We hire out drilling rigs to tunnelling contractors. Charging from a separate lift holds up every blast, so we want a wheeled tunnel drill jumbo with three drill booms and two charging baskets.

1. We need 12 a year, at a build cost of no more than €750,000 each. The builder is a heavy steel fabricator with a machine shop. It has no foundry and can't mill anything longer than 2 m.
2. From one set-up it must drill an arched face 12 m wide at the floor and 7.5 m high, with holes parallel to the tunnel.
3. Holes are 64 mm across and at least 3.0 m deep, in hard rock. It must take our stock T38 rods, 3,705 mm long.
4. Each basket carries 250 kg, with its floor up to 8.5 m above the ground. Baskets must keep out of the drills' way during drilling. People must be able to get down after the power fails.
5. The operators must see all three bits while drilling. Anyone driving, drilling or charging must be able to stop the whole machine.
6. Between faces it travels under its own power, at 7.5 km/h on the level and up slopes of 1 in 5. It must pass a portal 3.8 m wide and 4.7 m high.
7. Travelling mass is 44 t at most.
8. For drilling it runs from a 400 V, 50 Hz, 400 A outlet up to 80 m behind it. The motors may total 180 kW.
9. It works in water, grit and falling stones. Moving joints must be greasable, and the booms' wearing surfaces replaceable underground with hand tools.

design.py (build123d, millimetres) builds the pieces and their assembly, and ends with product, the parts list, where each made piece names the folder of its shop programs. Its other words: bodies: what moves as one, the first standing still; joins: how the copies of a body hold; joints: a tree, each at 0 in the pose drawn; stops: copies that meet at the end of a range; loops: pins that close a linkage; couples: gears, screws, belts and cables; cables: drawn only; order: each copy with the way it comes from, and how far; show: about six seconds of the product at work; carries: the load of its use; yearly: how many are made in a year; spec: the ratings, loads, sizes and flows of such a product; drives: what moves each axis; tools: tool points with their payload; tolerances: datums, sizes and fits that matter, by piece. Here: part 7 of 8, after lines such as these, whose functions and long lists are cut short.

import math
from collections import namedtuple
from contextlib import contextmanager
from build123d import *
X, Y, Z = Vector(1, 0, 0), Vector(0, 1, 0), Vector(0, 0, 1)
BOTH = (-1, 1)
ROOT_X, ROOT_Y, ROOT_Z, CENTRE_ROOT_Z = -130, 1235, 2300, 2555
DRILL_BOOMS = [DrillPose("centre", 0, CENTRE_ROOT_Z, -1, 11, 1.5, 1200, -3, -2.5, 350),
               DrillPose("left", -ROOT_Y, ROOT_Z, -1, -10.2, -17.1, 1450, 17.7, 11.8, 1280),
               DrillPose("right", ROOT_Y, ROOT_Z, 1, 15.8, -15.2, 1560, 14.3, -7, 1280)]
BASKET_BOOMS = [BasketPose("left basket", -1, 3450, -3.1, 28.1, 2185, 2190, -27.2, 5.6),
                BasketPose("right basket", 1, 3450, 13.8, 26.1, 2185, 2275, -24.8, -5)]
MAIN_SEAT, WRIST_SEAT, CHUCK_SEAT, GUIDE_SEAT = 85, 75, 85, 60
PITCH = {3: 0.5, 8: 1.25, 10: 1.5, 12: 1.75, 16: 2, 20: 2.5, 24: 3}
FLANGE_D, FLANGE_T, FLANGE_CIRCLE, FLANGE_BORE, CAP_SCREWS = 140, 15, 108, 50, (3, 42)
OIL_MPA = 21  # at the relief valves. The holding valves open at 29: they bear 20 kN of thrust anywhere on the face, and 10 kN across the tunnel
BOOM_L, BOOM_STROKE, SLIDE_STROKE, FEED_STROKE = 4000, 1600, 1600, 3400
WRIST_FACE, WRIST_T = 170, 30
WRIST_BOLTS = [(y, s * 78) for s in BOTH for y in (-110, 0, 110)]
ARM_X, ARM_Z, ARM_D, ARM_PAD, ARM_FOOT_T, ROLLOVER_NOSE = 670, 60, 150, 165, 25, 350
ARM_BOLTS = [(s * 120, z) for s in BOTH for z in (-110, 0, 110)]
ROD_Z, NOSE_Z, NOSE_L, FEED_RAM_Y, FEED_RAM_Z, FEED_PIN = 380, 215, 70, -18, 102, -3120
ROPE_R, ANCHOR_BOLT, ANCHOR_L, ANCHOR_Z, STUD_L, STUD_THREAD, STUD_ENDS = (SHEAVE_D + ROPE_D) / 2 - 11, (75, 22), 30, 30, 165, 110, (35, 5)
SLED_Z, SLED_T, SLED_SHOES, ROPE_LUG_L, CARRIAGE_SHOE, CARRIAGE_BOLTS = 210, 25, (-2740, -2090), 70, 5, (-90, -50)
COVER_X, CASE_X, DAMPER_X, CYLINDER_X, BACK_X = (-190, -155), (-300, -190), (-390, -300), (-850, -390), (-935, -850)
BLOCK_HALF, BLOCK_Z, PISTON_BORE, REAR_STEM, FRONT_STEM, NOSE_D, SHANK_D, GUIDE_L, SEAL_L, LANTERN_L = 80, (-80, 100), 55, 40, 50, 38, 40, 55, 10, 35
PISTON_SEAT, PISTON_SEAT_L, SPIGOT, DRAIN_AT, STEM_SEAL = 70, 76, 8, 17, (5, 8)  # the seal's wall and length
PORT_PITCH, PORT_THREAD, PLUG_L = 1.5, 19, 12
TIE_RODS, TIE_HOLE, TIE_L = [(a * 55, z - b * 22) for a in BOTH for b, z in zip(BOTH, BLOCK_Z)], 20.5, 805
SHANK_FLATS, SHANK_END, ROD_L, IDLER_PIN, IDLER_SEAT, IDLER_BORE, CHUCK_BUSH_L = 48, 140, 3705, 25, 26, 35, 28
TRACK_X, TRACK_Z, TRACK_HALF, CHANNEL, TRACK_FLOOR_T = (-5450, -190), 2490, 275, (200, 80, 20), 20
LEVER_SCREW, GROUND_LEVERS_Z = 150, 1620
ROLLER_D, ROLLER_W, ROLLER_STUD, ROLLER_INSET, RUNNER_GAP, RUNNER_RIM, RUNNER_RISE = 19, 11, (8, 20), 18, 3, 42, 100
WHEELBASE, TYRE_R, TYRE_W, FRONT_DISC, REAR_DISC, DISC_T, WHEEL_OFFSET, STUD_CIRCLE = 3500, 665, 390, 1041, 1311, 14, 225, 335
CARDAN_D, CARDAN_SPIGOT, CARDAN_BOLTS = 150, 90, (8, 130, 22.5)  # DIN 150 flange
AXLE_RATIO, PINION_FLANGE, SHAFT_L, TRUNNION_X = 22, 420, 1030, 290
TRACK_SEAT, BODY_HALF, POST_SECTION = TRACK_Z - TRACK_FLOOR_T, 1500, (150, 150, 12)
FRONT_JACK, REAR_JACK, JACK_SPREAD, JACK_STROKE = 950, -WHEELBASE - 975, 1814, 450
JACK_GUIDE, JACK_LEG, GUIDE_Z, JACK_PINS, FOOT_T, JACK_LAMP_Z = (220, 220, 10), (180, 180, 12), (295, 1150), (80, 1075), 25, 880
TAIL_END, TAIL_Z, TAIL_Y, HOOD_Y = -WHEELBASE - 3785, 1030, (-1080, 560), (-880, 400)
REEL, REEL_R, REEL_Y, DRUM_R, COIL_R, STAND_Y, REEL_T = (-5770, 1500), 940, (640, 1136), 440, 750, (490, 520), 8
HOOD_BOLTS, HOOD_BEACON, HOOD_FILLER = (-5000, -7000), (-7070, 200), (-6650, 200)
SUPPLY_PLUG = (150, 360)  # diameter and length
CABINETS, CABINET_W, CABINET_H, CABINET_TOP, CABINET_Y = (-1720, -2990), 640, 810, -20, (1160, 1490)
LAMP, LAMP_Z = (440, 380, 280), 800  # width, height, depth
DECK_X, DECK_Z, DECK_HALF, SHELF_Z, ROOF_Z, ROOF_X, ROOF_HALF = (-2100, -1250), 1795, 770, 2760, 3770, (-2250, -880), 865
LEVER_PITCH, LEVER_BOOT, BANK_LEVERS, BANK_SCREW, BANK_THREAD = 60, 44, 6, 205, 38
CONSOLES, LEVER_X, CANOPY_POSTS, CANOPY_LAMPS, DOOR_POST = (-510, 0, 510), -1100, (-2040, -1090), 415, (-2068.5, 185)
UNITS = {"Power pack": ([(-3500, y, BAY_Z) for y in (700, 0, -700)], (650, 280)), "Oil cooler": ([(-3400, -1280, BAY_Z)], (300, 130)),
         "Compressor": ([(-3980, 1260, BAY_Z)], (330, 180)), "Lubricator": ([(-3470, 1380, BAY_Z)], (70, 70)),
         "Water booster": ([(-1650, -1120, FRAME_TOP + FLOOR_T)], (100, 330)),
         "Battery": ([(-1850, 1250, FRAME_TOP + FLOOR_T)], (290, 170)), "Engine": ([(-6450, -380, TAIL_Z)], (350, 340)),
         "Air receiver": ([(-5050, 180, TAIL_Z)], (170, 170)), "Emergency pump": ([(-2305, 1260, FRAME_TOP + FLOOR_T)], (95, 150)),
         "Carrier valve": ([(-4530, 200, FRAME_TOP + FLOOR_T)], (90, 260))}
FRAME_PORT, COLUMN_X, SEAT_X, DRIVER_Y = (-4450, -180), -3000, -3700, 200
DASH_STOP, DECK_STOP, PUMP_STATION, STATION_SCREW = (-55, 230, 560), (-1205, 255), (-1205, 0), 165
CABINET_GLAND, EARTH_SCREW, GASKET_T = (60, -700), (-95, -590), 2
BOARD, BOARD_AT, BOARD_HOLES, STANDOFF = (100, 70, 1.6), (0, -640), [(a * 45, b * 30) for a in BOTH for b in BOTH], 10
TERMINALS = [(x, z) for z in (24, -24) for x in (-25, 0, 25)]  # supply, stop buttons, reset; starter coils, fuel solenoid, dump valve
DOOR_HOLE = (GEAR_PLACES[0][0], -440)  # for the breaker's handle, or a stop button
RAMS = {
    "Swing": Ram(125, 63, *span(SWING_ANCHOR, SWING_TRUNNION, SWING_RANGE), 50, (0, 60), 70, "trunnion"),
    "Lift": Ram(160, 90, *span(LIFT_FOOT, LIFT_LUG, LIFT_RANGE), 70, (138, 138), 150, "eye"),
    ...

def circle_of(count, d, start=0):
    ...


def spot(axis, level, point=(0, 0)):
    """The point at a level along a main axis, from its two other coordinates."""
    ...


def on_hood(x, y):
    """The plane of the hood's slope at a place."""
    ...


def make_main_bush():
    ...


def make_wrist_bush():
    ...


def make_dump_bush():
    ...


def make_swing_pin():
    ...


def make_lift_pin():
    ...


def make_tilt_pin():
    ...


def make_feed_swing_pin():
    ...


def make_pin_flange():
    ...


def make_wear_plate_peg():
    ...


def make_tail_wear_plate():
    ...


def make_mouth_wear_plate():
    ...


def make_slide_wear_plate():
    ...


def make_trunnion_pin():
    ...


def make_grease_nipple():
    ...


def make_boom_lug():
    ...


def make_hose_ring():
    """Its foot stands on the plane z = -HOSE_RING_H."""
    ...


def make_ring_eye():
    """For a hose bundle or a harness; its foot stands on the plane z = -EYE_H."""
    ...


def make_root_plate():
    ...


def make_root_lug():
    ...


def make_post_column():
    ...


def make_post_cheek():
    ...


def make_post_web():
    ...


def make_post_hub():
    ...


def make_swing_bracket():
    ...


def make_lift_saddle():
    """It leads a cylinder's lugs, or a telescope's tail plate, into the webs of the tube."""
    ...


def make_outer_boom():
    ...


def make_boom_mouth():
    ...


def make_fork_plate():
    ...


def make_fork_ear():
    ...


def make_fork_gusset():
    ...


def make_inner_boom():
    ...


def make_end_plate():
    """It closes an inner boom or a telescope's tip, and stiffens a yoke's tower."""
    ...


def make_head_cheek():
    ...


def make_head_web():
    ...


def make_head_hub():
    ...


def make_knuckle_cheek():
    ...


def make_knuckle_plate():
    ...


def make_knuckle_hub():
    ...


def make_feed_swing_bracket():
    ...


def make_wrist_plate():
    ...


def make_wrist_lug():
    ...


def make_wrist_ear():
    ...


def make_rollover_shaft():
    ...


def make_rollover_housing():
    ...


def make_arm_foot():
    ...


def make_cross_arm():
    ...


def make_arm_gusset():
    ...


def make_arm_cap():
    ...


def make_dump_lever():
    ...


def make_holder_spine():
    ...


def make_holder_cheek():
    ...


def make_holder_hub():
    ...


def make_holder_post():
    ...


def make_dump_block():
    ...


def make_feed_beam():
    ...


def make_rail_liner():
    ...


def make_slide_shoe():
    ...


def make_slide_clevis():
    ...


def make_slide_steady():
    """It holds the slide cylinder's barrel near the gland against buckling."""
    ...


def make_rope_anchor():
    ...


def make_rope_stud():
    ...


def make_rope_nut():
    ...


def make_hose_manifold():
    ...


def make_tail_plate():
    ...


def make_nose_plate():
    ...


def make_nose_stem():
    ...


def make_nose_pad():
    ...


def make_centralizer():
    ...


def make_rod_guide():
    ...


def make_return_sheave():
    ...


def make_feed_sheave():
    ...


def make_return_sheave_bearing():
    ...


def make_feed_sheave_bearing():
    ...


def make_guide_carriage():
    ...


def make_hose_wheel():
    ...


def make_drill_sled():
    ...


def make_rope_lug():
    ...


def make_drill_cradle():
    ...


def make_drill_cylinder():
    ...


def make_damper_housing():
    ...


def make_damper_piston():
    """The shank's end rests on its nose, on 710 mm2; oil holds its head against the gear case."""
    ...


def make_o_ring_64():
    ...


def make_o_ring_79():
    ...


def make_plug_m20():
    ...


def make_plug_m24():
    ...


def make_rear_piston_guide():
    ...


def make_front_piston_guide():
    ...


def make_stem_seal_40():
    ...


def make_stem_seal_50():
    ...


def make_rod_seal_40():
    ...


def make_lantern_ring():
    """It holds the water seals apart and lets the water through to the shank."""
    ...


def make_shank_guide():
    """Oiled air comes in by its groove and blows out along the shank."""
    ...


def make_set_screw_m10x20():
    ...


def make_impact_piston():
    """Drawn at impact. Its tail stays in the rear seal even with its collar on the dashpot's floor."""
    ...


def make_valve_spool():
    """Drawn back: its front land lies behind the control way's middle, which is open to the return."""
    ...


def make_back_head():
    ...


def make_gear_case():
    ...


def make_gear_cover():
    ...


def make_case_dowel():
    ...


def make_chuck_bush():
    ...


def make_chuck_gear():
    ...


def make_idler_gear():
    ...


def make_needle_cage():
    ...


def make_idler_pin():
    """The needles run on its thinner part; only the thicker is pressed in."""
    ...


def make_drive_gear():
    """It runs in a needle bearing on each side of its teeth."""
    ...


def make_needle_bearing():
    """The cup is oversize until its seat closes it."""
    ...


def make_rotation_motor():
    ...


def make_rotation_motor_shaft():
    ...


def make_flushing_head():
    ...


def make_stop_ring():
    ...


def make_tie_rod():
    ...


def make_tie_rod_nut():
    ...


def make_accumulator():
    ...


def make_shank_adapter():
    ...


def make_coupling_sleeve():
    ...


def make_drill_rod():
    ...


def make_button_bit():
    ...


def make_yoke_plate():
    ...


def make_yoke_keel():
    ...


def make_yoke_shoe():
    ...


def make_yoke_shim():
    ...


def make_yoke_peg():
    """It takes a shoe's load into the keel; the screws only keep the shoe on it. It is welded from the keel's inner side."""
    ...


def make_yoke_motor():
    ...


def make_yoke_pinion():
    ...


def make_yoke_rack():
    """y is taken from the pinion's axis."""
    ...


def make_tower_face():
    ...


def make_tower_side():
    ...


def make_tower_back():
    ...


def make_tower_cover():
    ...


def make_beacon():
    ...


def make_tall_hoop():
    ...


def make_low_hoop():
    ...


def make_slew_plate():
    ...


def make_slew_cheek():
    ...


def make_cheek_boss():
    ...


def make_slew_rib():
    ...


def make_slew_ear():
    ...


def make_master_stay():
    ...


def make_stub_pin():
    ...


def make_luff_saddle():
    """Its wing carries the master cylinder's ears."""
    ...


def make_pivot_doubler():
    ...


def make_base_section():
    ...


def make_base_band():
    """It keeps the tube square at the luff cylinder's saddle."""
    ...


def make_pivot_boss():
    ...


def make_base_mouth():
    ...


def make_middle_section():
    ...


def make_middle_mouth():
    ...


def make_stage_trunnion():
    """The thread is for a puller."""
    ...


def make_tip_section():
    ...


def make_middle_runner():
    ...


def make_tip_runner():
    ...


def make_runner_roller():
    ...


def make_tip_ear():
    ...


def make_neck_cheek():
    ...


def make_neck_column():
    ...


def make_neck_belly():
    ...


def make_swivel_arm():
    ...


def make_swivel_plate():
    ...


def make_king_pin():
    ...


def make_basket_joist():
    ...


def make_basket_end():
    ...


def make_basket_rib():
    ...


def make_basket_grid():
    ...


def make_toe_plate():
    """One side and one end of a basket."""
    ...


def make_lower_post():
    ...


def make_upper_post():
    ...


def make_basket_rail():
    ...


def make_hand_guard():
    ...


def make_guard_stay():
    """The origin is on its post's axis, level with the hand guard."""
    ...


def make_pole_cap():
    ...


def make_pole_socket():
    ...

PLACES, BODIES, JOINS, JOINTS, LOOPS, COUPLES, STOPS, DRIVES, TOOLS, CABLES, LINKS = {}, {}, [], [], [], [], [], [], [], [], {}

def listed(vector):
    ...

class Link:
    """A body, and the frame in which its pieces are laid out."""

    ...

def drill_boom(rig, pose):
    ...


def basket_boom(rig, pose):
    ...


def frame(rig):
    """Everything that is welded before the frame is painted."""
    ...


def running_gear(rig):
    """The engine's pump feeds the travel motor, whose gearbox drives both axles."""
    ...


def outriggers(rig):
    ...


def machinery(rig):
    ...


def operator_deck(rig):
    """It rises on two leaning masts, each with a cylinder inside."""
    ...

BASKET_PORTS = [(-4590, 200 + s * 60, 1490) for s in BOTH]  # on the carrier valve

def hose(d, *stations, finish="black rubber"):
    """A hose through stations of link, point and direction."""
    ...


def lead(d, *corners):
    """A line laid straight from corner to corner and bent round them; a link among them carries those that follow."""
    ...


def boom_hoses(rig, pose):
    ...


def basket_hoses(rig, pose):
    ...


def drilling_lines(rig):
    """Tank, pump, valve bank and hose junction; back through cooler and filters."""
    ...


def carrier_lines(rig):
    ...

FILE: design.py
def wiring(rig):
    """Routes."""
    deck, (front, back), low, port = LINKS["deck"], CABINETS, TRACK_SEAT - 490, TRACK_SEAT - 700
    reel, middle = LINKS["cable reel"], sum(REEL_Y) / 2
    hose(62, (rig, (TAIL_END + SUPPLY_PLUG[1], middle, SUPPLY_PLUG[0] / 2), X), (reel, (0, middle, 31 - COIL_R), X))
    hose(62, (reel, (DRUM_R, middle, 0), -X), *[(reel, Y * y, -Y) for y in (REEL_Y[0] + 30, REEL_Y[0])])
    for d, a, b in (24, -19, 0), (24, 0, 0), (24, 19, 0), (19, 0, 26):  # three phases of 150 mm2, and earth
        lead(d, rig, (REEL[0] + a, 130, REEL[1] + a - b), (REEL[0] + a, a - 70, REEL[1] + a - b), (REEL[0] + a, a - 70, 2000 + a - b), (a - 4550, a - 70, 2000 + a - b), (a - 4550, 970 + a, port + a - b),
             (front - 190 + a, 970 + a, port + a - b), (front - 190 + a, 1260 + a + b, port + a - b), (front - 190 + a, 1260 + a + b, low))
    for a in -18, 0, 18:
        lead(24, rig, (front - 140 + a, 1275 + a, low), (front - 140 + a, 1385 + a, port + a), (back + 140 + a, 1385 + a, port + a), (back + 140 + a, 1315 + a, low))
    outlets = [[(back + 190, 1250, low), (back + 190, 1250, port), (back + 190, 1070, port)],
               [(back, 1290, low), (back, 1290, port - 25), (back - 190, 1290, port - 25), (back - 190, 1030, port - 25)],
               [(back - 190, 1250, low), (back - 190, 1250, port + 20), (back - 190, 1070, port + 20)]]
    for k, (outlet, (x, y, z)) in enumerate(zip(outlets, UNITS["Power pack"][0])):
        lead(30, rig, *outlet, (*outlet[-1][:2], 2430 - 30 * k), (x - 175, y, 2430 - 30 * k), (x - 175, y, z + 640))
    fuses, booster, compressor, valve = (Vector(UNITS[unit][0][0]) + (0, y, z) for unit, y, z in (("Battery", -250, 130), ("Water booster", 0, 240), ("Compressor", 0, 290), ("Carrier valve", 0, 200)))
    for k, route in enumerate(([(-2400, 1040, 2060), (compressor.X, 1040, 2060), compressor + Z * 140, compressor], [(-980, 1040, 1730), (-980, booster.Y, 1730), booster + Z * 200, booster])):
        lead(16, rig, (front + 20 - 40 * k, 1280, low), *[(x, y, port - 15 - 20 * k) for x, y in ((front + 20 - 40 * k, 1280), (front + 190, 1280), (front + 190, 1040))], *route)
    board = rig.moved(Pos(front + BOARD_AT[0], CABINET_Y[0] + STANDOFF + BOARD[2], TRACK_SEAT + BOARD_AT[1]))
    supply, stops, reset, coils, fuel, dump = [(-x, z) for x, z in TERMINALS]
    from_board = lambda at, k: [board, spot(Y, 0, at), spot(Y, 70 + 8 * k, at), (170 + 8 * k, 70 + 8 * k, -85), (170 + 8 * k, -130 - 8 * k, -85), rig]
    fused = lambda way, z: [rig, fuses + X * (18 * way - 63), (fuses.X + 18 * way - 63, fuses.Y, z)]
    lead(10, *fused(7, port), (front + 160, 1000, port), (front + 160, 1215, port), (front + 160, 1215, low))  # from the control supply
    lead(6, *from_board(supply, 0), *fused(4, 1745)[:0:-1])
    lead(6, *from_board(fuel, 1), (-4420, 1035, 1705), (-4650, -150, 1705), (-5900, -150, 1705), (-6050, -300, 1705))
    lead(6, *from_board(dump, 2), (-4420, 1025, 1720), valve + (30, 80, 230), valve + (30, 80, 0))
    to_dash = lambda aside: [(COLUMN_X + 60, DRIVER_Y + aside, z) for z in (TRACK_SEAT - 60, TRACK_Z)]
    lead(10, *fused(0, TRACK_SEAT - 60), *to_dash(-30))
    lead(10, rig, valve, (valve.X, valve.Y, TRACK_SEAT - 60), *to_dash(-10))  # the spools' solenoids, and cores for the diesel's starter and the yokes' beacons
    for k, terminal in enumerate((reset, stops), 1):
        lead(6, *from_board(terminal, 2 + k), (-2300, 1030 - 8 * k, 1745), (-2300, 1030 - 8 * k, TRACK_SEAT - 60), *to_dash(15 * k))
    lead(6, rig.moved(Pos(COLUMN_X, DRIVER_Y, TRACK_Z)), *[Vector(DASH_STOP) - (0, y, z) for y, z in ((0, 45), (0, 100), (100, 100))])
    to_station = [(-990, 975, port), (-990, 255, port), (-990, 255, 2800), deck, (-1140, 255, DECK_Z), (-1150, 255, SHELF_Z - 400), (*PUMP_STATION, SHELF_Z - 200), (*PUMP_STATION, SHELF_Z)]
    lead(6, *from_board(reset, 4), *to_station)
    lead(13, rig, (front + 60, 1240, low), (front + 60, 1240, port), (front + 210, 1240, port), (front + 210, 975, port), *to_station)  # start and stop of each motor
    lead(6, board, spot(Y, 0, coils), spot(Y, 110, coils), (coils[0], 110, 150))
    beacon = on_hood(*HOOD_BEACON).origin + (75, 0, 65)
    lead(6, *fused(1, 1700), (-2400, 1050, 1700), (-4680, 1050, 1700), (-4680, beacon.Y, 2360), (-6305, beacon.Y, 2360), (-6650, beacon.Y + 90, 2225), beacon + (70, 0, 5), beacon)
    lead(6, board, (coils[0], 0, coils[1]), (coils[0], 190, coils[1]), rig, (front - 250, 1355, port + 20), (back + 250, 1355, port + 20), (back + 250, 1330, low))
    button = Vector(back + DOOR_HOLE[0], CABINET_Y[1] - 32, TRACK_SEAT + DOOR_HOLE[1])
    lead(6, board, spot(Y, 0, stops), spot(Y, 200, stops), rig, (front - 250, 1370, port + 30), (back + 250, 1370, port + 30), button - Y * 70, button)
    lead(6, *from_board(stops, 5), (-1000, 960, port), (-1000, 255, port), (-1000, 255, 2800),
         deck, (-1150, 255, DECK_Z), (*DECK_STOP, SHELF_Z - 200), (*DECK_STOP, SHELF_Z - 45))
    for s in BOTH:
        lead(10, rig, (front + 190 + 8 * s, 1200, low), (front + 190 + 8 * s, 1200, port + 38), (front + 190 + 8 * s, 1030, port + 38), (-900 + 10 * s, 1030, port + 60), (-900 + 10 * s, s * 720, port + 60),
             deck, (-1150, s * 720, DECK_Z), (-760, s * 720, 2500), (-760, s * 790, SHELF_Z + 350), (-1062, s * 790, SHELF_Z + 350), (-1062, s * 790, ROOF_Z - 80), (-1062, s * 70, ROOF_Z - 80),
             *[(ROOF_X[1] + 70, s * 70, ROOF_Z + z) for z in (-80, 50)], (-1080, s * 70, ROOF_Z + 50), (-1080, s * CANOPY_LAMPS, ROOF_Z + 130), (ROOF_X[1] - 100, s * CANOPY_LAMPS, ROOF_Z + 130))
    for k, side in (-1, "left"), (0, ""), (1, "right"):
        s, foot = k or 1, Link(f"{side} outrigger", rig.frame * Pos(FRONT_JACK, k * JACK_SPREAD, 0)) if k else rig
        end = ([(FRONT_JACK - 85, s * 525, 980), (FRONT_JACK - 85, s * 1200, 876), foot, (-30, -s * 150, 720), (160, -s * 150, JACK_LAMP_Z), (160, -s * 100, JACK_LAMP_Z)] if k else
               [(FRONT_JACK - 40, 525, 1010), (FRONT_JACK + 294, 0, 1090), (FRONT_JACK + 294, 0, LAMP_Z + LAMP[1] / 2 - 8)])
        x, z = front + 190 + 15 * k, 1505 - 15 * abs(k)
        source = fused(5 + (k > 0), 1800) if k else [rig, (x, 1220, low), (x, 1220, 1800)]
        lead(10, *source, (x, 1000, 1800), (-950 - 15 * k, 1000, 1800), (-950 - 15 * k, s * 525, z), (560, s * 525, z), *end)
    for x, source in (front, front - 170), (back, back - 170):  # protective earth: the cable's earth core, and a strap to the door
        u, v = x + EARTH_SCREW[0], TRACK_SEAT + EARTH_SCREW[1]
        lead(10, rig, (source, 1200, low), (source, CABINET_Y[0] + 6, v), (u - 6.5, CABINET_Y[0] + 6, v))
        lead(6, rig, (u, CABINET_Y[0] + 8, v), (u, CABINET_Y[1] + 8 + GASKET_T, v))
    pump, station = Vector(UNITS["Emergency pump"][0][0]) + Z * 75, REAR_JACK - JACK_GUIDE[0] / 2 - 28
    for y in 40, 100:  # the emergency pump's two battery cables
        lead(13, rig, (-2105, pump.Y + y, pump.Z), pump + (65, y, 0))
    for s, outlet in zip(BOTH, BASKET_PORTS):  # each ground station: its feed, its core to the emergency pump's contactor, and its cable into the yoke's supply
        side, z = s * (ROOT_Y - 45), GROUND_LEVERS_Z + 100 + 8 * s
        run = [(-2350, 1008, z), (station, 1008, z), (station, side, z)]
        lead(10, *fused(2 + (s > 0), z), *run)
        lead(6, rig, pump + (0, 20 * s, 65), (pump.X, pump.Y + 20 * s, z), *run)
        lead(13, rig, (station, side, GROUND_LEVERS_Z + 50), (*outlet[:2], GROUND_LEVERS_Z + 50))
    lead(16, rig, (-1595, 1130, 1480), (-1530, 1130, 1480), (-1560, 1080, 1400), (-1560, 1080, 1315))
    lead(16, rig, (-2105, 1100, 1480), (-2350, 1060, 1480), (-2350, 1060, 1680), (-4420, 1060, 1680), (-4650, -150, 1680), (-5900, -150, 1680), (-6050, -300, 1680))


RIG = Link("frame", Rot(0, 0, -90))
frame(RIG)
outriggers(RIG)
running_gear(RIG)
machinery(RIG)
for boom in DRILL_BOOMS:
    drill_boom(RIG, boom)
    boom_hoses(RIG, boom)
for boom in BASKET_BOOMS:
    basket_boom(RIG, boom)
    basket_hoses(RIG, boom)
operator_deck(RIG)
drilling_lines(RIG)
carrier_lines(RIG)
wiring(RIG)

def drilling_round():
    """The booms find their holes with the feeds parallel, drill them and draw back; then the baskets come down to charge."""
    def each(**moves):
        return {f"{boom.name} {joint.replace('_', ' ')}": value for joint, values in moves.items() for boom, value in zip(DRILL_BOOMS, values)}

    def baskets(**moves):
        return {f"{boom.name} {joint.replace('_', ' ')}": value for joint, values in moves.items() for boom, value in zip(BASKET_BOOMS, values)}

    stages = [(1.5, each(lift=(22, 27, 25), feed_tilt=(-20.5, -27.6, -24.1), swing=(-8, -12, 8), feed_swing=(-0.5, 10.4, -16.9), extension=(300, -300, -300),
                       rollover=(-60, -30, 30), beam_slide=(0, -900, -900), dump=(3, 3, 3))),
              (0.5, each(beam_slide=(900, 200, 200))),
              (1.5, each(feed=[FEED_STROKE - 100] * 3, rotation=[360] * 3)),
              (1, each(feed=[0] * 3, beam_slide=(-300, -1200, -1200))),
              (1.5, baskets(luff=(-10, -9), slew=(-8, 4), swivel=(8, -10), first_stage=(-700, -500), second_stage=(-700, -500), yoke=(-400, -400)))]
    pose, show = {"rear axle": 0, **{entry["joint"]: 0 for entry in DRIVES}}, []
    for seconds, move in stages:
        pose = {**pose, **move}
        show.append({"move": pose, "seconds": seconds})
    return show


# Materials, finishes and bought units

YELLOW, BLACK, GREY, STEEL, DARK_STEEL, RUBBER = "#f2b01e paint", "#1c1c1e paint", "#8f8d94 paint", "steel", "blackened steel", "black rubber"
WELDED = PAINTED = {"material": "structural steel S355", "finish": YELLOW}
SHEET = COVER = {"material": "mild steel S235", "finish": YELLOW}
CABINET = DOOR = {"material": "mild steel S235", "finish": GREY}
BOOM = {"material": "structural steel S355", "finish": YELLOW}
SLIDING = {"material": "structural steel S355", "finish": "#25262c paint"}
GREASED = {"material": "structural steel S355", "finish": "#4a4646 paint"}
DRILL = {"material": "case-hardening steel 16MnCr5", "finish": BLACK}
HARD = {"material": "case-hardening steel 16MnCr5", "finish": STEEL}
PINS = PIVOT = {"material": "alloy steel 42CrMo4", "finish": "zinc steel"}
PLATED = {"material": "structural steel S355", "finish": "zinc steel"}
BRONZE = {"material": "phosphor bronze", "finish": "bronze"}
ACETAL = {"material": "acetal (POM)", "finish": "black plastic"}
EXTRUDED = {"material": "aluminium 6063-T6", "finish": "aluminium"}
LIGHT = {"material": "aluminium 6061-T6", "finish": YELLOW}
STAINLESS = {"material": "stainless steel 304", "finish": "stainless steel"}
WETTED = {**STAINLESS, "finish": BLACK}
ROLLOVER = "helical hydraulic rotary actuator, piston 250, 360 degrees, 22 kN m at 210 bar, with holding valves and dowelled flanges"
ORBITAL = "orbital hydraulic motor 100 cm3, 320 N m, SAE A flange, keyed shaft 25"
FRONT_AXLE = "rigid drive axle 22:1 with planetary hubs and disc brakes"
REAR_AXLE = "steering drive axle 22:1 on trunnions, with planetary hubs and disc brakes"
TRAVEL = "hydrostatic travel motor with reduction gearbox and drum parking brake 4500 N m"
YOKE_MOTOR = "rack and pinion set, module 8, with hydraulic gear motor 3600 N m and brake"
REEL_DRIVE = "hydraulic hub motor for a cable reel, 1200 N m, with slip rings 400 V 400 A"
WHEEL = "tyre 14.00-24, 24 ply, on rim 10.00W x 24"
FLOODLIGHT, WORK_LAMP = "floodlight 100 V 1000 W", "work lamp 24 V 70 W"
FR4 = {"material": "FR4", "finish": "green plastic"}


def thread(d, at, way, length, male=False, pitch=None):
    return {"male": male, "d": d, "pitch": pitch or PITCH[d], "from": listed(Vector(at)), "to": listed(Vector(at) + way * length)}


def rope_thread(level, way, length, male=False):
    """T38 drill steel thread."""
    return thread(38, Z * level, way, length, male, 15.6)


def buy(name, kilograms, finish, *threads, material="steel", **words):
    return {"bought": name, "grams": round(1000 * kilograms), "finish": finish, "material": material, "threads": list(threads), **words}


def buy_ram(kind, part):
    """Masses are those of tube, ends and rod in steel."""
    ram = RAMS[kind]
    length = max(ram.closed, ram.stroke + 300)
    volume = (0.44 * length + 2 * ram.bore) * ram.bore ** 2 if part == "barrel" else (ram.stroke + 300) * ram.rod ** 2 + ram.bore ** 3 / 2
    name = f"hydraulic cylinder {ram.bore}/{ram.rod} x {ram.stroke}, {10 * OIL_MPA} bar" + ", with holding valves" * (kind != "Master") + " and polyamide steady" * bool(ram.steady)
    name += ", supplied with shims for its eye" * bool(ram.shimmed)
    tapped = [thread(16, (FEED_PIN + ram.closed - x, 0, SLED_Z - FEED_RAM_Z), -Z, 26) for x in CARRIAGE_BOLTS if ram.mount == "sheaves"]
    kilograms = round(volume * math.pi / 4 * 7.85e-6, 1)
    return buy(name, kilograms, YELLOW, *tapped) if part == "barrel" else buy(name, kilograms, "chrome")


def buy_plug(d):
    return buy(f"socket pipe plug DIN 906 M{d} x {PORT_PITCH}, with sealant", 6e-5 * d ** 2, DARK_STEEL, thread(d, (0, 0, 0), -Z, PLUG_L, True, PORT_PITCH))


def buy_grommet(d):
    return buy(f"membrane cable grommet {d}", 0.04, RUBBER, material="rubber EPDM")


def buy_stem_seal(rod):
    return buy(f"PTFE step seal on an NBR ring, {rod} x {rod + 2 * STEM_SEAL[0]} x {STEM_SEAL[1]}, 15 m/s", 0.008, RUBBER, material="rubber NBR")


TIED = {**DRILL, "threads": [thread(20, spot(X, COVER_X[0], p), X, COVER_X[1] - COVER_X[0]) for p in TIE_RODS]}
PIECES = {
    "Main bush": BRONZE,
    "Wrist bush": BRONZE,
    "Dump bush": BRONZE,
    "Swing pin": PIVOT,
    "Lift pin": PIVOT,
    "Tilt pin": PIVOT,
    "Feed swing pin": PIVOT,
    "Pin flange": PLATED,
    "Wear plate peg": BRONZE,
    "Tail wear plate": BRONZE,
    "Mouth wear plate": BRONZE,
    "Slide wear plate": BRONZE,
    "Trunnion pin": PINS,
    "Grease nipple": buy("grease nipple DIN 71412 A M8", 0.005, "zinc steel", thread(8, (0, 0, 0), -Z, 8, True)),
    "Boom lug": WELDED,
    "Hose ring": WELDED,
    "Ring eye": WELDED,
    "Root plate": WELDED,
    "Root lug": WELDED,
    "Post column": WELDED,
    "Post cheek": WELDED,
    "Post web": WELDED,
    "Post hub": WELDED,
    "Swing bracket": WELDED,
    "Lift saddle": WELDED,
    "Outer boom": BOOM,
    "Boom mouth": WELDED,
    "Fork plate": WELDED,
    "Fork ear": WELDED,
    "Fork gusset": WELDED,
    "Inner boom": SLIDING,
    "End plate": WELDED,
    "Head cheek": WELDED,
    "Head web": WELDED,
    "Head hub": WELDED,
    "Knuckle cheek": WELDED,
    "Knuckle plate": WELDED,
    "Knuckle hub": WELDED,
    "Feed swing bracket": WELDED,
    "Wrist plate": WELDED,
    "Wrist lug": WELDED,
    "Wrist ear": WELDED,
    "Rollover shaft": buy(ROLLOVER, 95, YELLOW, *[thread(20, (WRIST_FACE + WRIST_T - ARM_X, *b), X, 36) for b in WRIST_BOLTS], *[thread(12, (ROLLOVER_NOSE, *p), -X, 28) for p in circle_of(*CAP_SCREWS)]),
    "Rollover housing": buy(ROLLOVER, 165, YELLOW, *[thread(20, (x, ARM_PAD, z), -Y, 40) for x, z in ARM_BOLTS]),
    "Arm foot": WELDED,
    "Cross arm": WELDED,
    "Arm gusset": WELDED,
    "Arm cap": PAINTED,
    "Dump lever": WELDED,
    "Holder spine": WELDED,
    "Holder cheek": WELDED,
    "Holder hub": WELDED,
    "Holder post": WELDED,
    "Dump block": WELDED,
    "Feed beam": EXTRUDED,
    "Rail liner": STAINLESS,
    "Slide shoe": BRONZE,
    "Slide clevis": PAINTED,
    "Slide steady": PAINTED,
    "Rope anchor": PAINTED,
    "Rope stud": buy("swaged threaded terminal M16 for 10 mm wire rope", 0.26, "zinc steel", thread(16, (0, 0, 0), Z, STUD_THREAD, True)),
    "Rope nut": {"bought": "ISO7040 M16"},
    "Hose manifold": PAINTED,
    "Tail plate": PAINTED,
    "Nose plate": WELDED,
    "Nose stem": WELDED,
    "Nose pad": buy("rubber buffer 170 x 95 with M20 stud", 3, RUBBER, thread(20, (0, 0, 0), -Z, 30, True), material="rubber NR"),
    "Centralizer": WELDED,
    "Rod guide": ACETAL,
    "Return sheave": PINS,
    "Feed sheave": PINS,
    "Return sheave bearing": buy("sealed needle roller bearing NA 4908-2RS, 40 x 62 x 23, 59 kN static", 0.25, STEEL),
    "Feed sheave bearing": buy("sealed full-complement roller bearing SL04 5008-PP, 40 x 68 x 38, 103 kN static", 0.53, STEEL),
    "Guide carriage": WELDED,
    "Hose wheel": LIGHT,
    "Drill sled": WELDED,
    "Rope lug": {**WELDED, "threads": [thread(16, (-ROPE_LUG_L / 2, 0, FEED_RAM_Z + ROPE_R - SLED_Z), X, ROPE_LUG_L)]},
    "Drill cradle": DRILL,
    "Drill cylinder": DRILL,
    "Damper housing": DRILL,
    "Damper piston": HARD,
    "O-ring 64": {"bought": "ORING 64x3.5", "material": "rubber NBR"},
    "O-ring 79": {"bought": "ORING 79x3.5", "material": "rubber NBR"},
    "Plug M20": buy_plug(20),
    "Plug M24": buy_plug(24),
    "Rear piston guide": BRONZE,
    "Front piston guide": BRONZE,
    "Stem seal 40": buy_stem_seal(REAR_STEM),
    "Stem seal 50": buy_stem_seal(FRONT_STEM),
    "Rod seal 40": buy(f"U-ring rod seal {SHANK_D} x {GUIDE_SEAT} x {SEAL_L}", 0.012, RUBBER, material="rubber NBR"),
    "Lantern ring": BRONZE,
    "Shank guide": BRONZE,
    "Set screw M10x20, thread lock": {"bought": "ISO4026 M10x20"},
    "Impact piston": HARD,
    "Valve spool": HARD,
    "Back head": DRILL,
    "Gear case": DRILL,
    "Gear cover": TIED,
    "Case dowel": buy("dowel pin DIN 6325 14 m6 x 32", 0.04, STEEL),
    "Chuck bush": BRONZE,
    "Chuck gear": HARD,
    "Idler gear": HARD,
    "Needle cage": buy("needle roller and cage assembly K 25 x 35 x 30", 0.065, STEEL),
    "Idler pin": HARD,
    "Drive gear": HARD,
    "Needle bearing": buy("drawn cup needle roller bearing HK 4020, 40 x 47 x 20", 0.05, STEEL),
    "Rotation motor": buy(ORBITAL, 10, BLACK),
    "Rotation motor shaft": buy(ORBITAL, 0.55, STEEL),
    "Flushing head": WETTED,
    "Stop ring": HARD,
    "Tie rod": {"bought": f"ROD M20x{TIE_L}"},
    "Tie rod nut": {"bought": "ISO7040 M20"},
    "Accumulator": buy("diaphragm accumulator 0.3 L 250 bar, M20 x 1.5 port", 4, BLACK, thread(20, (0, 0, 0), -Z, 16, True, PORT_PITCH)),
    "Shank adapter": buy("shank adapter T38 x 425", 4.5, DARK_STEEL, rope_thread(SHANK_END, -Z, 90, True)),
    "Coupling sleeve": buy("coupling sleeve T38, 56 x 190", 1.9, DARK_STEEL, rope_thread(-95, Z, 190)),
    "Drill rod": buy("drifter rod T38 x 3705", 28, DARK_STEEL, rope_thread(0, Z, 95, True), rope_thread(ROD_L, -Z, 70, True)),
    "Button bit": buy("button bit 64, T38", 1.7, STEEL, rope_thread(0, -Z, 70)),
    "Yoke plate": WELDED,
    "Yoke keel": WELDED,
    "Yoke shoe": BRONZE,
    "Yoke shim": STAINLESS,
    "Yoke peg": WELDED,
    "Yoke motor": buy(YOKE_MOTOR, 44, BLACK),
    "Yoke pinion": buy(YOKE_MOTOR, 9, STEEL),
    "Yoke rack": buy(YOKE_MOTOR, 106, DARK_STEEL),
    "Tower face": WELDED,
    "Tower side": WELDED,
    "Tower back": WELDED,
    "Tower cover": COVER,
    "Beacon": buy("rotating beacon 24 V 20 W", 1, "#f08a1c plastic", thread(12, (0, 0, 0), -Z, 14, True), material="PC"),
    "Tall hoop": SHEET,
    "Low hoop": SHEET,
    "Slew plate": WELDED,
    "Slew cheek": WELDED,
    "Cheek boss": WELDED,
    "Slew rib": WELDED,
    "Slew ear": WELDED,
    "Master stay": WELDED,
    "Stub pin": PIVOT,
    "Luff saddle": WELDED,
    "Pivot doubler": WELDED,
    "Base section": BOOM,
    "Base band": WELDED,
    "Pivot boss": WELDED,
    "Base mouth": WELDED,
    "Middle section": SLIDING,
    "Middle mouth": WELDED,
    "Stage trunnion": PINS,
    "Tip section": SLIDING,
    "Middle runner": WELDED,
    "Tip runner": WELDED,
    "Runner roller": buy("sealed cam follower KR 19 PP, 19 x 11, stud M8", 0.03, STEEL, thread(ROLLER_STUD[0], (0, 0, 0), -Z, ROLLER_STUD[1], True)),
    "Tip ear": WELDED,
    "Neck cheek": WELDED,
    "Neck column": WELDED,
    "Neck belly": WELDED,
    "Swivel arm": WELDED,
    "Swivel plate": WELDED,
    "King pin": WELDED,
    "Basket joist": SHEET,
    "Basket end": SHEET,
    "Basket rib": SHEET,
    "Basket grid": SHEET,
    "Toe plate": SHEET,
    "Lower post": SHEET,
    "Upper post": SHEET,
    "Basket rail": SHEET,
    "Hand guard": SHEET,
    "Guard stay": SHEET,
    "Pole cap": buy("ribbed tube plug 35 x 2.5", 0.004, "#f2b01e plastic", material="HDPE", flexible=True),
    "Pole socket": SHEET,
    "Pole": SHEET,
    "Control stand": SHEET,
    "Basket valve": buy("proportional solenoid valve bank 24 V, seven spools with hand overrides and port reliefs, 210 bar", 32, BLACK),
    "Belly plate": WELDED,
    "Frame web": WELDED,
    "Frame top": WELDED,
    "Nose cover": PAINTED,
    "Nose wall": WELDED,
    "Pedestal floor": WELDED,
    "Pedestal face": WELDED,
    "Pedestal back": WELDED,
    "Pedestal wall": WELDED,
    "Pedestal cap": WELDED,
    "Mudguard": SHEET,
    "Mudguard rim": SHEET,
    "Bearer": WELDED,
    "Platform": WELDED,
    "Side skirt": WELDED,
    "Step skirt": WELDED,
    "Step side": SHEET,
    "Step tread": SHEET,
    "Grab handle": SHEET,
    "Bulkhead": WELDED,
    "Bay floor": WELDED,
    "Track post": WELDED,
    "Track bracket": WELDED,
    "Track floor": WELDED,
    "Track channel": WELDED,
    "Track end": WELDED,
    "Track stop": PAINTED,
    "Upper floor": WELDED,
    "Cab post": WELDED,
    "Cab roof": SHEET,
    "Cab mesh": buy("welded wire mesh panel 685 x 1100 in a tube frame, with kick plate", 7, YELLOW, material="mild steel S235"),
    "Driver seat": buy("suspension seat", 32, "black plastic"),
    "Steering column": buy("steering column with hydrostatic steering unit, wheel, pedals and a 24 V dash with key switch, reset, lamp and valve switches", 30, BLACK),
    "Extinguisher": buy("fire extinguisher 6 kg in its bracket", 10, "#b3202a paint"),
    "Outrigger beam": BOOM,
    "Outrigger collar": WELDED,
    "Outrigger slide": GREASED,
    "Outrigger tail plate": GREASED,
    "Jack seat": WELDED,
    "Front jack guide": WELDED,
    "Rear jack guide": WELDED,
    "Jack cap": WELDED,
    "Jack collar": WELDED,
    "Rear jack beam": WELDED,
    "Jack leg": WELDED,
    "Jack foot": WELDED,
    "Lamp pad": WELDED,
    "Work lamp": buy(WORK_LAMP, 1.6, YELLOW, thread(12, (0, 0, 0), -X, 16, True)),
    "Work lamp lens": buy(WORK_LAMP, 0.3, "#f6efe6 plastic", material="glass"),
    "Lamp guard": SHEET,
    "Floodlight": buy(FLOODLIGHT, 8, YELLOW, *[thread(12, (0, s * (LAMP[0] / 2 - 3), 0), Y * -s, 32) for s in BOTH]),
    "Floodlight lens": buy(FLOODLIGHT, 2, "#f6efe6 plastic", material="glass"),
    "Front axle": buy(FRONT_AXLE, 820, BLACK),
    "Front hub": buy(FRONT_AXLE, 210, BLACK, *[thread(20, p, -Z, 50) for p in circle_of(10, STUD_CIRCLE)]),
    "Front pinion": buy(FRONT_AXLE, 14, DARK_STEEL, *[thread(12, spot(X, -PINION_FLANGE, p), X, 29) for p in circle_of(*CARDAN_BOLTS)]),
    "Rear axle": buy(REAR_AXLE, 640, BLACK),
    "Axle bearing": buy(REAR_AXLE, 34, BLACK),
    "Rear pinion": buy(REAR_AXLE, 9, DARK_STEEL, *[thread(12, spot(X, PINION_FLANGE, p), -X, 29) for p in circle_of(*CARDAN_BOLTS)]),
    "Left knuckle": buy(REAR_AXLE, 85, BLACK),
    "Right knuckle": buy(REAR_AXLE, 85, BLACK),
    "Rear hub": buy(REAR_AXLE, 190, BLACK, *[thread(20, p, -Z, 50) for p in circle_of(10, STUD_CIRCLE)]),
    "Track rod": PAINTED,
    "Track rod bush": BRONZE,
    "Tyre": buy(WHEEL, 165, RUBBER, material="rubber NR"),
    "Rim": buy(WHEEL, 95, YELLOW),
    "Travel drive": buy(TRAVEL, 330, BLACK),
    "Travel output": buy(TRAVEL, 25, DARK_STEEL, *[thread(12, spot(X, s * (WHEELBASE / 2 - PINION_FLANGE - SHAFT_L), p), X * -s, 29) for s in BOTH for p in circle_of(*CARDAN_BOLTS)]),
    "Cardan shaft": buy("cardan shaft 1030 long, 5 kN m, DIN 150 flanges", 34, BLACK),
    "Tail wall": WELDED,
    "Tail web": WELDED,
    "Tail floor": WELDED,
    "Bumper": WELDED,
    "Reel guard": WELDED,
    "Reel stand": WELDED,
    "Reel drive": buy(REEL_DRIVE, 95, BLACK),
    "Reel hub": buy(REEL_DRIVE, 22, DARK_STEEL, *[thread(16, spot(Y, REEL_Y[0], p), -Y, 38) for p in circle_of(6, 200)]),
    "Reel flange": SHEET,
    "Reel hub plate": WELDED,
    "Reel drum": SHEET,
    "Reel cover": COVER,
    "Trailing cable": buy("trailing cable 62 mm, 3 x 150 mm2, 100 m", 650, RUBBER, material="rubber CR"),
    "Mains plug": buy("mains plug 400 V 400 A, three poles and earth, IP67", 9, BLACK, material="aluminium 6061-T6"),
    "Hood": SHEET,
    "Left hood side": SHEET,
    "Right hood side": SHEET,
    "Hood foot": SHEET,
    "Hood hatch": COVER,
    "Hatch knob": buy("star knob DIN 6336 M8 x 16", 0.03, "black plastic", thread(8, (0, 0, 0), -Z, 16, True)),
    "Beacon pad": WELDED,
    "Oil tank": SHEET,
    "Oil tank end": SHEET,
    "Oil tank floor": WELDED,
    "Clean out cover": buy("reservoir clean-out cover 340 with bonded NBR gasket, level gauge and thermometer", 3.3, YELLOW, material="mild steel S235"),
    "Suction pipe": SHEET,
    "Oil filter": buy("return filter 16 micron, 400 L/min, with weld-on base and down pipe", 9, GREY, material="mild steel S235"),
    "Fuel tank": SHEET,
    "Fuel tank end": SHEET,
    "Filler neck": buy("weld-on filler neck with breather cap", 0.8, STEEL, material="mild steel S235"),
    "Power pack": buy("motor and pump unit: 400 V 55 kW, power-limited piston pump 210 bar 150 L/min, and gear pump 55 L/min for rotation", 690, GREY),
    "Oil cooler": buy("water-cooled oil cooler, shell and tube", 60, GREY),
    "Compressor": buy("air compressor 400 V 7.5 kW, 0.85 m3/min", 170, GREY),
    "Lubricator": buy("oil-mist lubricator for rock drills, 5 L", 9, GREY),
    "Water booster": buy("water booster pump 400 V 7.5 kW, 240 L/min", 110, GREY),
    "Battery": buy("starter batteries 24 V 120 Ah in their tray, with isolator, 300 A fuse and eight-way fuse box", 75, "black plastic"),
    "Engine": buy("four-cylinder diesel power unit 119 kW with radiator, alternator, energise-to-run fuel solenoid, travel and service pumps, brake compressor and soot filter", 790, GREY),
    "Air receiver": buy("brake air receiver 60 L", 28, BLACK),
    "Emergency pump": buy("motor and gear pump 24 V 2.2 kW, 5 L/min at 210 bar, with contactor, relief valve and two outlets with check valves", 17, GREY),
    "Carrier valve": buy("solenoid valve bank 24 V with steering priority valve, normally open dump valve and ten spools, 210 bar", 55, BLACK),
    "Hose junction": buy("multi-coupling block for 26 hoses", 40, BLACK),
    "Back grommet": buy_grommet(110),
    "Side grommet": buy_grommet(90),
    "Door gasket": buy("self-adhesive EPDM door gasket 2.5 thick, drawn squeezed to 2", 0.2, RUBBER, material="rubber EPDM"),
    "Cabinet shell": CABINET,
    "Cabinet back": CABINET,
    "Door frame": CABINET,
    "Cabinet door": DOOR,
    "Hinge knuckle": CABINET,
    "Starter": buy("star-delta starter 400 V 55 kW with overload relay, coils 24 V", 14, "grey plastic"),
    "Main breaker": buy("circuit breaker 400 V 400 A with earth-fault and phase relays", 9, "black plastic"),
    "Breaker handle": buy("door-interlocked rotary handle for the breaker, lockable, with shaft", 0.4, "red plastic", thread(22, (0, 0, 0), -Z, 20, True, 1.5), material="PA6"),
    "Small starter": buy("two direct starters 400 V 7.5 kW, coils 24 V", 5, "grey plastic"),
    "Control supply": buy("transformer and supply, 400 V to 100 V 4 kVA and 24 V 20 A, fused", 36, "grey plastic"),
    "Relay board": FR4,
    "Standoff": buy("hexagon spacer M3 x 10, male and female", 0.002, "brass", thread(3, (0, 0, 0), -Z, 6, True), thread(3, (0, 0, STANDOFF), -Z, 7), material="brass"),
    "Stop button": buy("emergency stop button 22 mm, 24 V, normally closed", 0.08, "red plastic", thread(22, (0, 0, 0), -Z, 20, True, 1.5), material="PA6"),
    "Button nut": buy("ring nut M22 x 1.5", 0.005, "black plastic", thread(22, (0, 0, 0), Z, 8, pitch=1.5), material="PA6"),
    "Pump station": buy("push-button station 24 V, IP66: start and stop for five motors, reset and lamp", 1.4, "grey plastic", material="PC"),
    "Mast tube": WELDED,
    "Mast bracket": WELDED,
    "Mast pad": WELDED,
    "Mast slide": SLIDING,
    "Mast head": WELDED,
    "Deck joist": SHEET,
    "Deck bearer": SHEET,
    "Deck cheek": SHEET,
    "Hose comb": SHEET,
    "Console shelf": SHEET,
    "Console hood": SHEET,
    "Console side": SHEET,
    "Valve bank": buy("load-sensing hand lever valve bank, eleven spools on six mechanical two-axis levers, 210 bar, with water and air valves", 66, "#3a2a1c paint",
                      *[thread(10, (0, s * BANK_SCREW, 0), -Z, BANK_THREAD) for s in BOTH]),
    "Basket levers": buy("joystick station 24 V, IP66: four two-axis levers with valve drivers, enable button, key switch and emergency pump button", 3, BLACK, material="aluminium 6061-T6"),
    "Canopy post": SHEET,
    "Door post": SLIDING,
    "Deck rail": SHEET,
    "Roof side": SHEET,
    "Roof end": SHEET,
    "Canopy roof": SHEET,
    "Roof rib": SHEET,
    "Deck mesh": buy("welded wire mesh panel 880 x 900", 1.9, YELLOW, material="mild steel S235"),
    "Back mesh": buy("welded wire mesh panel 327 x 1969 in a tube frame, with kick plate", 7, YELLOW, material="mild steel S235"),
    "Bolt M16x40, thread lock": {"bought": "ISO4017 M16x40"},
    "Bolt M16x110, thread lock": {"bought": "ISO4017 M16x110"},
    "Bolt M20x60": {"bought": "ISO4017 M20x60"},
    "Bolt M24x75": {"bought": "ISO4017 M24x75"},
    "Circlip 30": buy("circlip DIN 471 30", 0.004, DARK_STEEL, material="spring steel", flexible=True),
    "Circlip 40": buy("circlip DIN 471 40", 0.006, DARK_STEEL, material="spring steel", flexible=True),
    "Circlip 50": buy("circlip DIN 471 50", 0.01, DARK_STEEL, material="spring steel", flexible=True),
    "Circlip 60": buy("circlip DIN 471 60", 0.014, DARK_STEEL, material="spring steel", flexible=True),
    "Circlip 70": buy("circlip DIN 471 70", 0.02, DARK_STEEL, material="spring steel", flexible=True),
    "Deck cylinder barrel": buy_ram("Deck", "barrel"),
    "Deck cylinder rod": buy_ram("Deck", "rod"),
    "Dump cylinder barrel": buy_ram("Dump", "barrel"),
    "Dump cylinder rod": buy_ram("Dump", "rod"),
    "Ear 30": WELDED,
    "Ear 40": WELDED,
    "Ear 50": WELDED,
    "Feed cylinder barrel": buy_ram("Feed", "barrel"),
    "Feed cylinder rod": buy_ram("Feed", "rod"),
    "Feed swing cylinder barrel": buy_ram("Feed swing", "barrel"),
    "Feed swing cylinder rod": buy_ram("Feed swing", "rod"),
    "First stage cylinder barrel": buy_ram("First stage", "barrel"),
    "First stage cylinder rod": buy_ram("First stage", "rod"),
    "Jack cylinder barrel": buy_ram("Jack", "barrel"),
    "Jack cylinder rod": buy_ram("Jack", "rod"),
    "Level cylinder barrel": buy_ram("Level", "barrel"),
    "Level cylinder rod": buy_ram("Level", "rod"),
    "Lift cylinder barrel": buy_ram("Lift", "barrel"),
    "Lift cylinder rod": buy_ram("Lift", "rod"),
    "Luff cylinder barrel": buy_ram("Luff", "barrel"),
    "Luff cylinder rod": buy_ram("Luff", "rod"),
    "Master cylinder barrel": buy_ram("Master", "barrel"),
    "Master cylinder rod": buy_ram("Master", "rod"),
    "Outrigger cylinder barrel": buy_ram("Outrigger", "barrel"),
    "Outrigger cylinder rod": buy_ram("Outrigger", "rod"),
    "Pin 30x104": PINS,
    "Pin 30x140": PINS,
    "Pin 30x160": PINS,
    "Pin 30x228": PINS,
    "Pin 30x310": PINS,
    "Pin 30x350": PINS,
    "Pin 30x410": PINS,
    "Pin 40x64": PINS,
    "Pin 40x112": PINS,
    "Pin 40x144": PINS,
    "Pin 40x180": PINS,
    "Pin 40x220": PINS,
    "Pin 40x268": PINS,
    "Pin 50x112": PINS,
    "Pin 50x180": PINS,
    "Pin 50x232": PINS,
    "Pin 60x180": PINS,
    "Pin 60x220": PINS,
    "Pin 70x200": PINS,
    "Pin 70x440": PINS,
    "Reach cylinder barrel": buy_ram("Reach", "barrel"),
    "Reach cylinder rod": buy_ram("Reach", "rod"),
    "Screw M3x6": {"bought": "ISO4762 M3x6"},
    "Screw M8x14, thread lock": {"bought": "ISO4762 M8x14"},
    "Screw M10x40, thread lock": {"bought": "ISO4762 M10x40"},
    "Screw M12x35, thread lock": {"bought": "ISO4762 M12x35"},
    "Screw M12x100, thread lock": {"bought": "ISO4762 M12x100"},
    "Screw M20x60, thread lock": {"bought": "ISO4762 M20x60"},
    "Second stage cylinder barrel": buy_ram("Second stage", "barrel"),
    "Second stage cylinder rod": buy_ram("Second stage", "rod"),
    "Slew cylinder barrel": buy_ram("Slew", "barrel"),
    "Slew cylinder rod": buy_ram("Slew", "rod"),
    "Slide cylinder barrel": buy_ram("Slide", "barrel"),
    "Slide cylinder rod": buy_ram("Slide", "rod"),
    "Steering cylinder barrel": buy_ram("Steering", "barrel"),
    "Steering cylinder rod": buy_ram("Steering", "rod"),
    "Swing cylinder barrel": buy_ram("Swing", "barrel"),
    "Swing cylinder rod": buy_ram("Swing", "rod"),
    "Swivel cylinder barrel": buy_ram("Swivel", "barrel"),
    "Swivel cylinder rod": buy_ram("Swivel", "rod"),
    "Tilt cylinder barrel": buy_ram("Tilt", "barrel"),
    "Tilt cylinder rod": buy_ram("Tilt", "rod"),
}

if __name__ == "__main__":
    def copies(name, piece):
        return [place * piece for place in PLACES[name]]

    assembly = Compound(children=[
        *copies("Main bush", make_main_bush()),  # Main bush
        *copies("Wrist bush", make_wrist_bush()),  # Wrist bush
        *copies("Dump bush", make_dump_bush()),  # Dump bush
        *copies("Swing pin", make_swing_pin()),  # Swing pin
        *copies("Lift pin", make_lift_pin()),  # Lift pin
        *copies("Tilt pin", make_tilt_pin()),  # Tilt pin
        *copies("Feed swing pin", make_feed_swing_pin()),  # Feed swing pin
        *copies("Pin flange", make_pin_flange()),  # Pin flange
        *copies("Wear plate peg", make_wear_plate_peg()),  # Wear plate peg
        *copies("Tail wear plate", make_tail_wear_plate()),  # Tail wear plate
        *copies("Mouth wear plate", make_mouth_wear_plate()),  # Mouth wear plate
        *copies("Slide wear plate", make_slide_wear_plate()),  # Slide wear plate
        *copies("Trunnion pin", make_trunnion_pin()),  # Trunnion pin
        *copies("Grease nipple", make_grease_nipple()),  # Grease nipple
        *copies("Boom lug", make_boom_lug()),  # Boom lug
        *copies("Hose ring", make_hose_ring()),  # Hose ring
        *copies("Ring eye", make_ring_eye()),  # Ring eye
        *copies("Root plate", make_root_plate()),  # Root plate
        *copies("Root lug", make_root_lug()),  # Root lug
        *copies("Post column", make_post_column()),  # Post column
        *copies("Post cheek", make_post_cheek()),  # Post cheek
        *copies("Post web", make_post_web()),  # Post web
        *copies("Post hub", make_post_hub()),  # Post hub
        *copies("Swing bracket", make_swing_bracket()),  # Swing bracket
        *copies("Lift saddle", make_lift_saddle()),  # Lift saddle
        *copies("Outer boom", make_outer_boom()),  # Outer boom
        *copies("Boom mouth", make_boom_mouth()),  # Boom mouth
        *copies("Fork plate", make_fork_plate()),  # Fork plate
        *copies("Fork ear", make_fork_ear()),  # Fork ear
        *copies("Fork gusset", make_fork_gusset()),  # Fork gusset
        *copies("Inner boom", make_inner_boom()),  # Inner boom
        *copies("End plate", make_end_plate()),  # End plate
        *copies("Head cheek", make_head_cheek()),  # Head cheek
        *copies("Head web", make_head_web()),  # Head web
        *copies("Head hub", make_head_hub()),  # Head hub
        *copies("Knuckle cheek", make_knuckle_cheek()),  # Knuckle cheek
        *copies("Knuckle plate", make_knuckle_plate()),  # Knuckle plate
        *copies("Knuckle hub", make_knuckle_hub()),  # Knuckle hub
        *copies("Feed swing bracket", make_feed_swing_bracket()),  # Feed swing bracket
        *copies("Wrist plate", make_wrist_plate()),  # Wrist plate
        *copies("Wrist lug", make_wrist_lug()),  # Wrist lug
        *copies("Wrist ear", make_wrist_ear()),  # Wrist ear
        *copies("Rollover shaft", make_rollover_shaft()),  # Rollover shaft
        *copies("Rollover housing", make_rollover_housing()),  # Rollover housing
        *copies("Arm foot", make_arm_foot()),  # Arm foot
        *copies("Cross arm", make_cross_arm()),  # Cross arm
        *copies("Arm gusset", make_arm_gusset()),  # Arm gusset
        *copies("Arm cap", make_arm_cap()),  # Arm cap
        *copies("Dump lever", make_dump_lever()),  # Dump lever
        *copies("Holder spine", make_holder_spine()),  # Holder spine
        *copies("Holder cheek", make_holder_cheek()),  # Holder cheek
        *copies("Holder hub", make_holder_hub()),  # Holder hub
        *copies("Holder post", make_holder_post()),  # Holder post
        *copies("Dump block", make_dump_block()),  # Dump block
        *copies("Feed beam", make_feed_beam()),  # Feed beam
        *copies("Rail liner", make_rail_liner()),  # Rail liner
        *copies("Slide shoe", make_slide_shoe()),  # Slide shoe
        *copies("Slide clevis", make_slide_clevis()),  # Slide clevis
        *copies("Slide steady", make_slide_steady()),  # Slide steady
        *copies("Rope anchor", make_rope_anchor()),  # Rope anchor
        *copies("Rope stud", make_rope_stud()),  # Rope stud
        *copies("Rope nut", make_rope_nut()),  # Rope nut
        *copies("Hose manifold", make_hose_manifold()),  # Hose manifold
        *copies("Tail plate", make_tail_plate()),  # Tail plate
        *copies("Nose plate", make_nose_plate()),  # Nose plate
        *copies("Nose stem", make_nose_stem()),  # Nose stem
        *copies("Nose pad", make_nose_pad()),  # Nose pad
        *copies("Centralizer", make_centralizer()),  # Centralizer
        *copies("Rod guide", make_rod_guide()),  # Rod guide
        *copies("Return sheave", make_return_sheave()),  # Return sheave
        *copies("Feed sheave", make_feed_sheave()),  # Feed sheave
        *copies("Return sheave bearing", make_return_sheave_bearing()),  # Return sheave bearing
        *copies("Feed sheave bearing", make_feed_sheave_bearing()),  # Feed sheave bearing
        *copies("Guide carriage", make_guide_carriage()),  # Guide carriage
        *copies("Hose wheel", make_hose_wheel()),  # Hose wheel
        *copies("Drill sled", make_drill_sled()),  # Drill sled
        *copies("Rope lug", make_rope_lug()),  # Rope lug
        *copies("Drill cradle", make_drill_cradle()),  # Drill cradle
        *copies("Drill cylinder", make_drill_cylinder()),  # Drill cylinder
        *copies("Damper housing", make_damper_housing()),  # Damper housing
        *copies("Damper piston", make_damper_piston()),  # Damper piston
        *copies("O-ring 64", make_o_ring_64()),  # O-ring 64
        *copies("O-ring 79", make_o_ring_79()),  # O-ring 79
        *copies("Plug M20", make_plug_m20()),  # Plug M20
        *copies("Plug M24", make_plug_m24()),  # Plug M24
        *copies("Rear piston guide", make_rear_piston_guide()),  # Rear piston guide
        *copies("Front piston guide", make_front_piston_guide()),  # Front piston guide
        *copies("Stem seal 40", make_stem_seal_40()),  # Stem seal 40
        *copies("Stem seal 50", make_stem_seal_50()),  # Stem seal 50
        *copies("Rod seal 40", make_rod_seal_40()),  # Rod seal 40
        *copies("Lantern ring", make_lantern_ring()),  # Lantern ring
        *copies("Shank guide", make_shank_guide()),  # Shank guide
        *copies("Set screw M10x20, thread lock", make_set_screw_m10x20()),  # Set screw M10x20, thread lock
        *copies("Impact piston", make_impact_piston()),  # Impact piston
        *copies("Valve spool", make_valve_spool()),  # Valve spool
        *copies("Back head", make_back_head()),  # Back head
        *copies("Gear case", make_gear_case()),  # Gear case
        *copies("Gear cover", make_gear_cover()),  # Gear cover
        *copies("Case dowel", make_case_dowel()),  # Case dowel
        *copies("Chuck bush", make_chuck_bush()),  # Chuck bush
        *copies("Chuck gear", make_chuck_gear()),  # Chuck gear
        *copies("Idler gear", make_idler_gear()),  # Idler gear
        *copies("Needle cage", make_needle_cage()),  # Needle cage
        *copies("Idler pin", make_idler_pin()),  # Idler pin
        *copies("Drive gear", make_drive_gear()),  # Drive gear
        *copies("Needle bearing", make_needle_bearing()),  # Needle bearing
        *copies("Rotation motor", make_rotation_motor()),  # Rotation motor
        *copies("Rotation motor shaft", make_rotation_motor_shaft()),  # Rotation motor shaft
        *copies("Flushing head", make_flushing_head()),  # Flushing head
        *copies("Stop ring", make_stop_ring()),  # Stop ring
        *copies("Tie rod", make_tie_rod()),  # Tie rod
        *copies("Tie rod nut", make_tie_rod_nut()),  # Tie rod nut
        *copies("Accumulator", make_accumulator()),  # Accumulator
        *copies("Shank adapter", make_shank_adapter()),  # Shank adapter
        *copies("Coupling sleeve", make_coupling_sleeve()),  # Coupling sleeve
        *copies("Drill rod", make_drill_rod()),  # Drill rod
        *copies("Button bit", make_button_bit()),  # Button bit
        *copies("Yoke plate", make_yoke_plate()),  # Yoke plate
        *copies("Yoke keel", make_yoke_keel()),  # Yoke keel
        *copies("Yoke shoe", make_yoke_shoe()),  # Yoke shoe
        *copies("Yoke shim", make_yoke_shim()),  # Yoke shim
        *copies("Yoke peg", make_yoke_peg()),  # Yoke peg
        *copies("Yoke motor", make_yoke_motor()),  # Yoke motor
        *copies("Yoke pinion", make_yoke_pinion()),  # Yoke pinion
        *copies("Yoke rack", make_yoke_rack()),  # Yoke rack
        *copies("Tower face", make_tower_face()),  # Tower face
        *copies("Tower side", make_tower_side()),  # Tower side
        *copies("Tower back", make_tower_back()),  # Tower back
        *copies("Tower cover", make_tower_cover()),  # Tower cover
        *copies("Beacon", make_beacon()),  # Beacon
        *copies("Tall hoop", make_tall_hoop()),  # Tall hoop
        *copies("Low hoop", make_low_hoop()),  # Low hoop
        *copies("Slew plate", make_slew_plate()),  # Slew plate
        *copies("Slew cheek", make_slew_cheek()),  # Slew cheek
        *copies("Cheek boss", make_cheek_boss()),  # Cheek boss
        *copies("Slew rib", make_slew_rib()),  # Slew rib
        *copies("Slew ear", make_slew_ear()),  # Slew ear
        *copies("Master stay", make_master_stay()),  # Master stay
        *copies("Stub pin", make_stub_pin()),  # Stub pin
        *copies("Luff saddle", make_luff_saddle()),  # Luff saddle
        *copies("Pivot doubler", make_pivot_doubler()),  # Pivot doubler
        *copies("Base section", make_base_section()),  # Base section
        *copies("Base band", make_base_band()),  # Base band
        *copies("Pivot boss", make_pivot_boss()),  # Pivot boss
        *copies("Base mouth", make_base_mouth()),  # Base mouth
        *copies("Middle section", make_middle_section()),  # Middle section
        *copies("Middle mouth", make_middle_mouth()),  # Middle mouth
        *copies("Stage trunnion", make_stage_trunnion()),  # Stage trunnion
        *copies("Tip section", make_tip_section()),  # Tip section
        *copies("Middle runner", make_middle_runner()),  # Middle runner
        *copies("Tip runner", make_tip_runner()),  # Tip runner
        *copies("Runner roller", make_runner_roller()),  # Runner roller
        *copies("Tip ear", make_tip_ear()),  # Tip ear
        *copies("Neck cheek", make_neck_cheek()),  # Neck cheek
        *copies("Neck column", make_neck_column()),  # Neck column

        *copies("Neck belly", make_neck_belly()),  # Neck belly
        *copies("Swivel arm", make_swivel_arm()),  # Swivel arm
        *copies("Swivel plate", make_swivel_plate()),  # Swivel plate
        *copies("King pin", make_king_pin()),  # King pin
        *copies("Basket joist", make_basket_joist()),  # Basket joist
        *copies("Basket end", make_basket_end()),  # Basket end
        *copies("Basket rib", make_basket_rib()),  # Basket rib
        *copies("Basket grid", make_basket_grid()),  # Basket grid
        *copies("Toe plate", make_toe_plate()),  # Toe plate
        *copies("Lower post", make_lower_post()),  # Lower post
        *copies("Upper post", make_upper_post()),  # Upper post
        *copies("Basket rail", make_basket_rail()),  # Basket rail
        *copies("Hand guard", make_hand_guard()),  # Hand guard
        *copies("Guard stay", make_guard_stay()),  # Guard stay
        *copies("Pole cap", make_pole_cap()),  # Pole cap
        *copies("Pole socket", make_pole_socket()),  # Pole socket
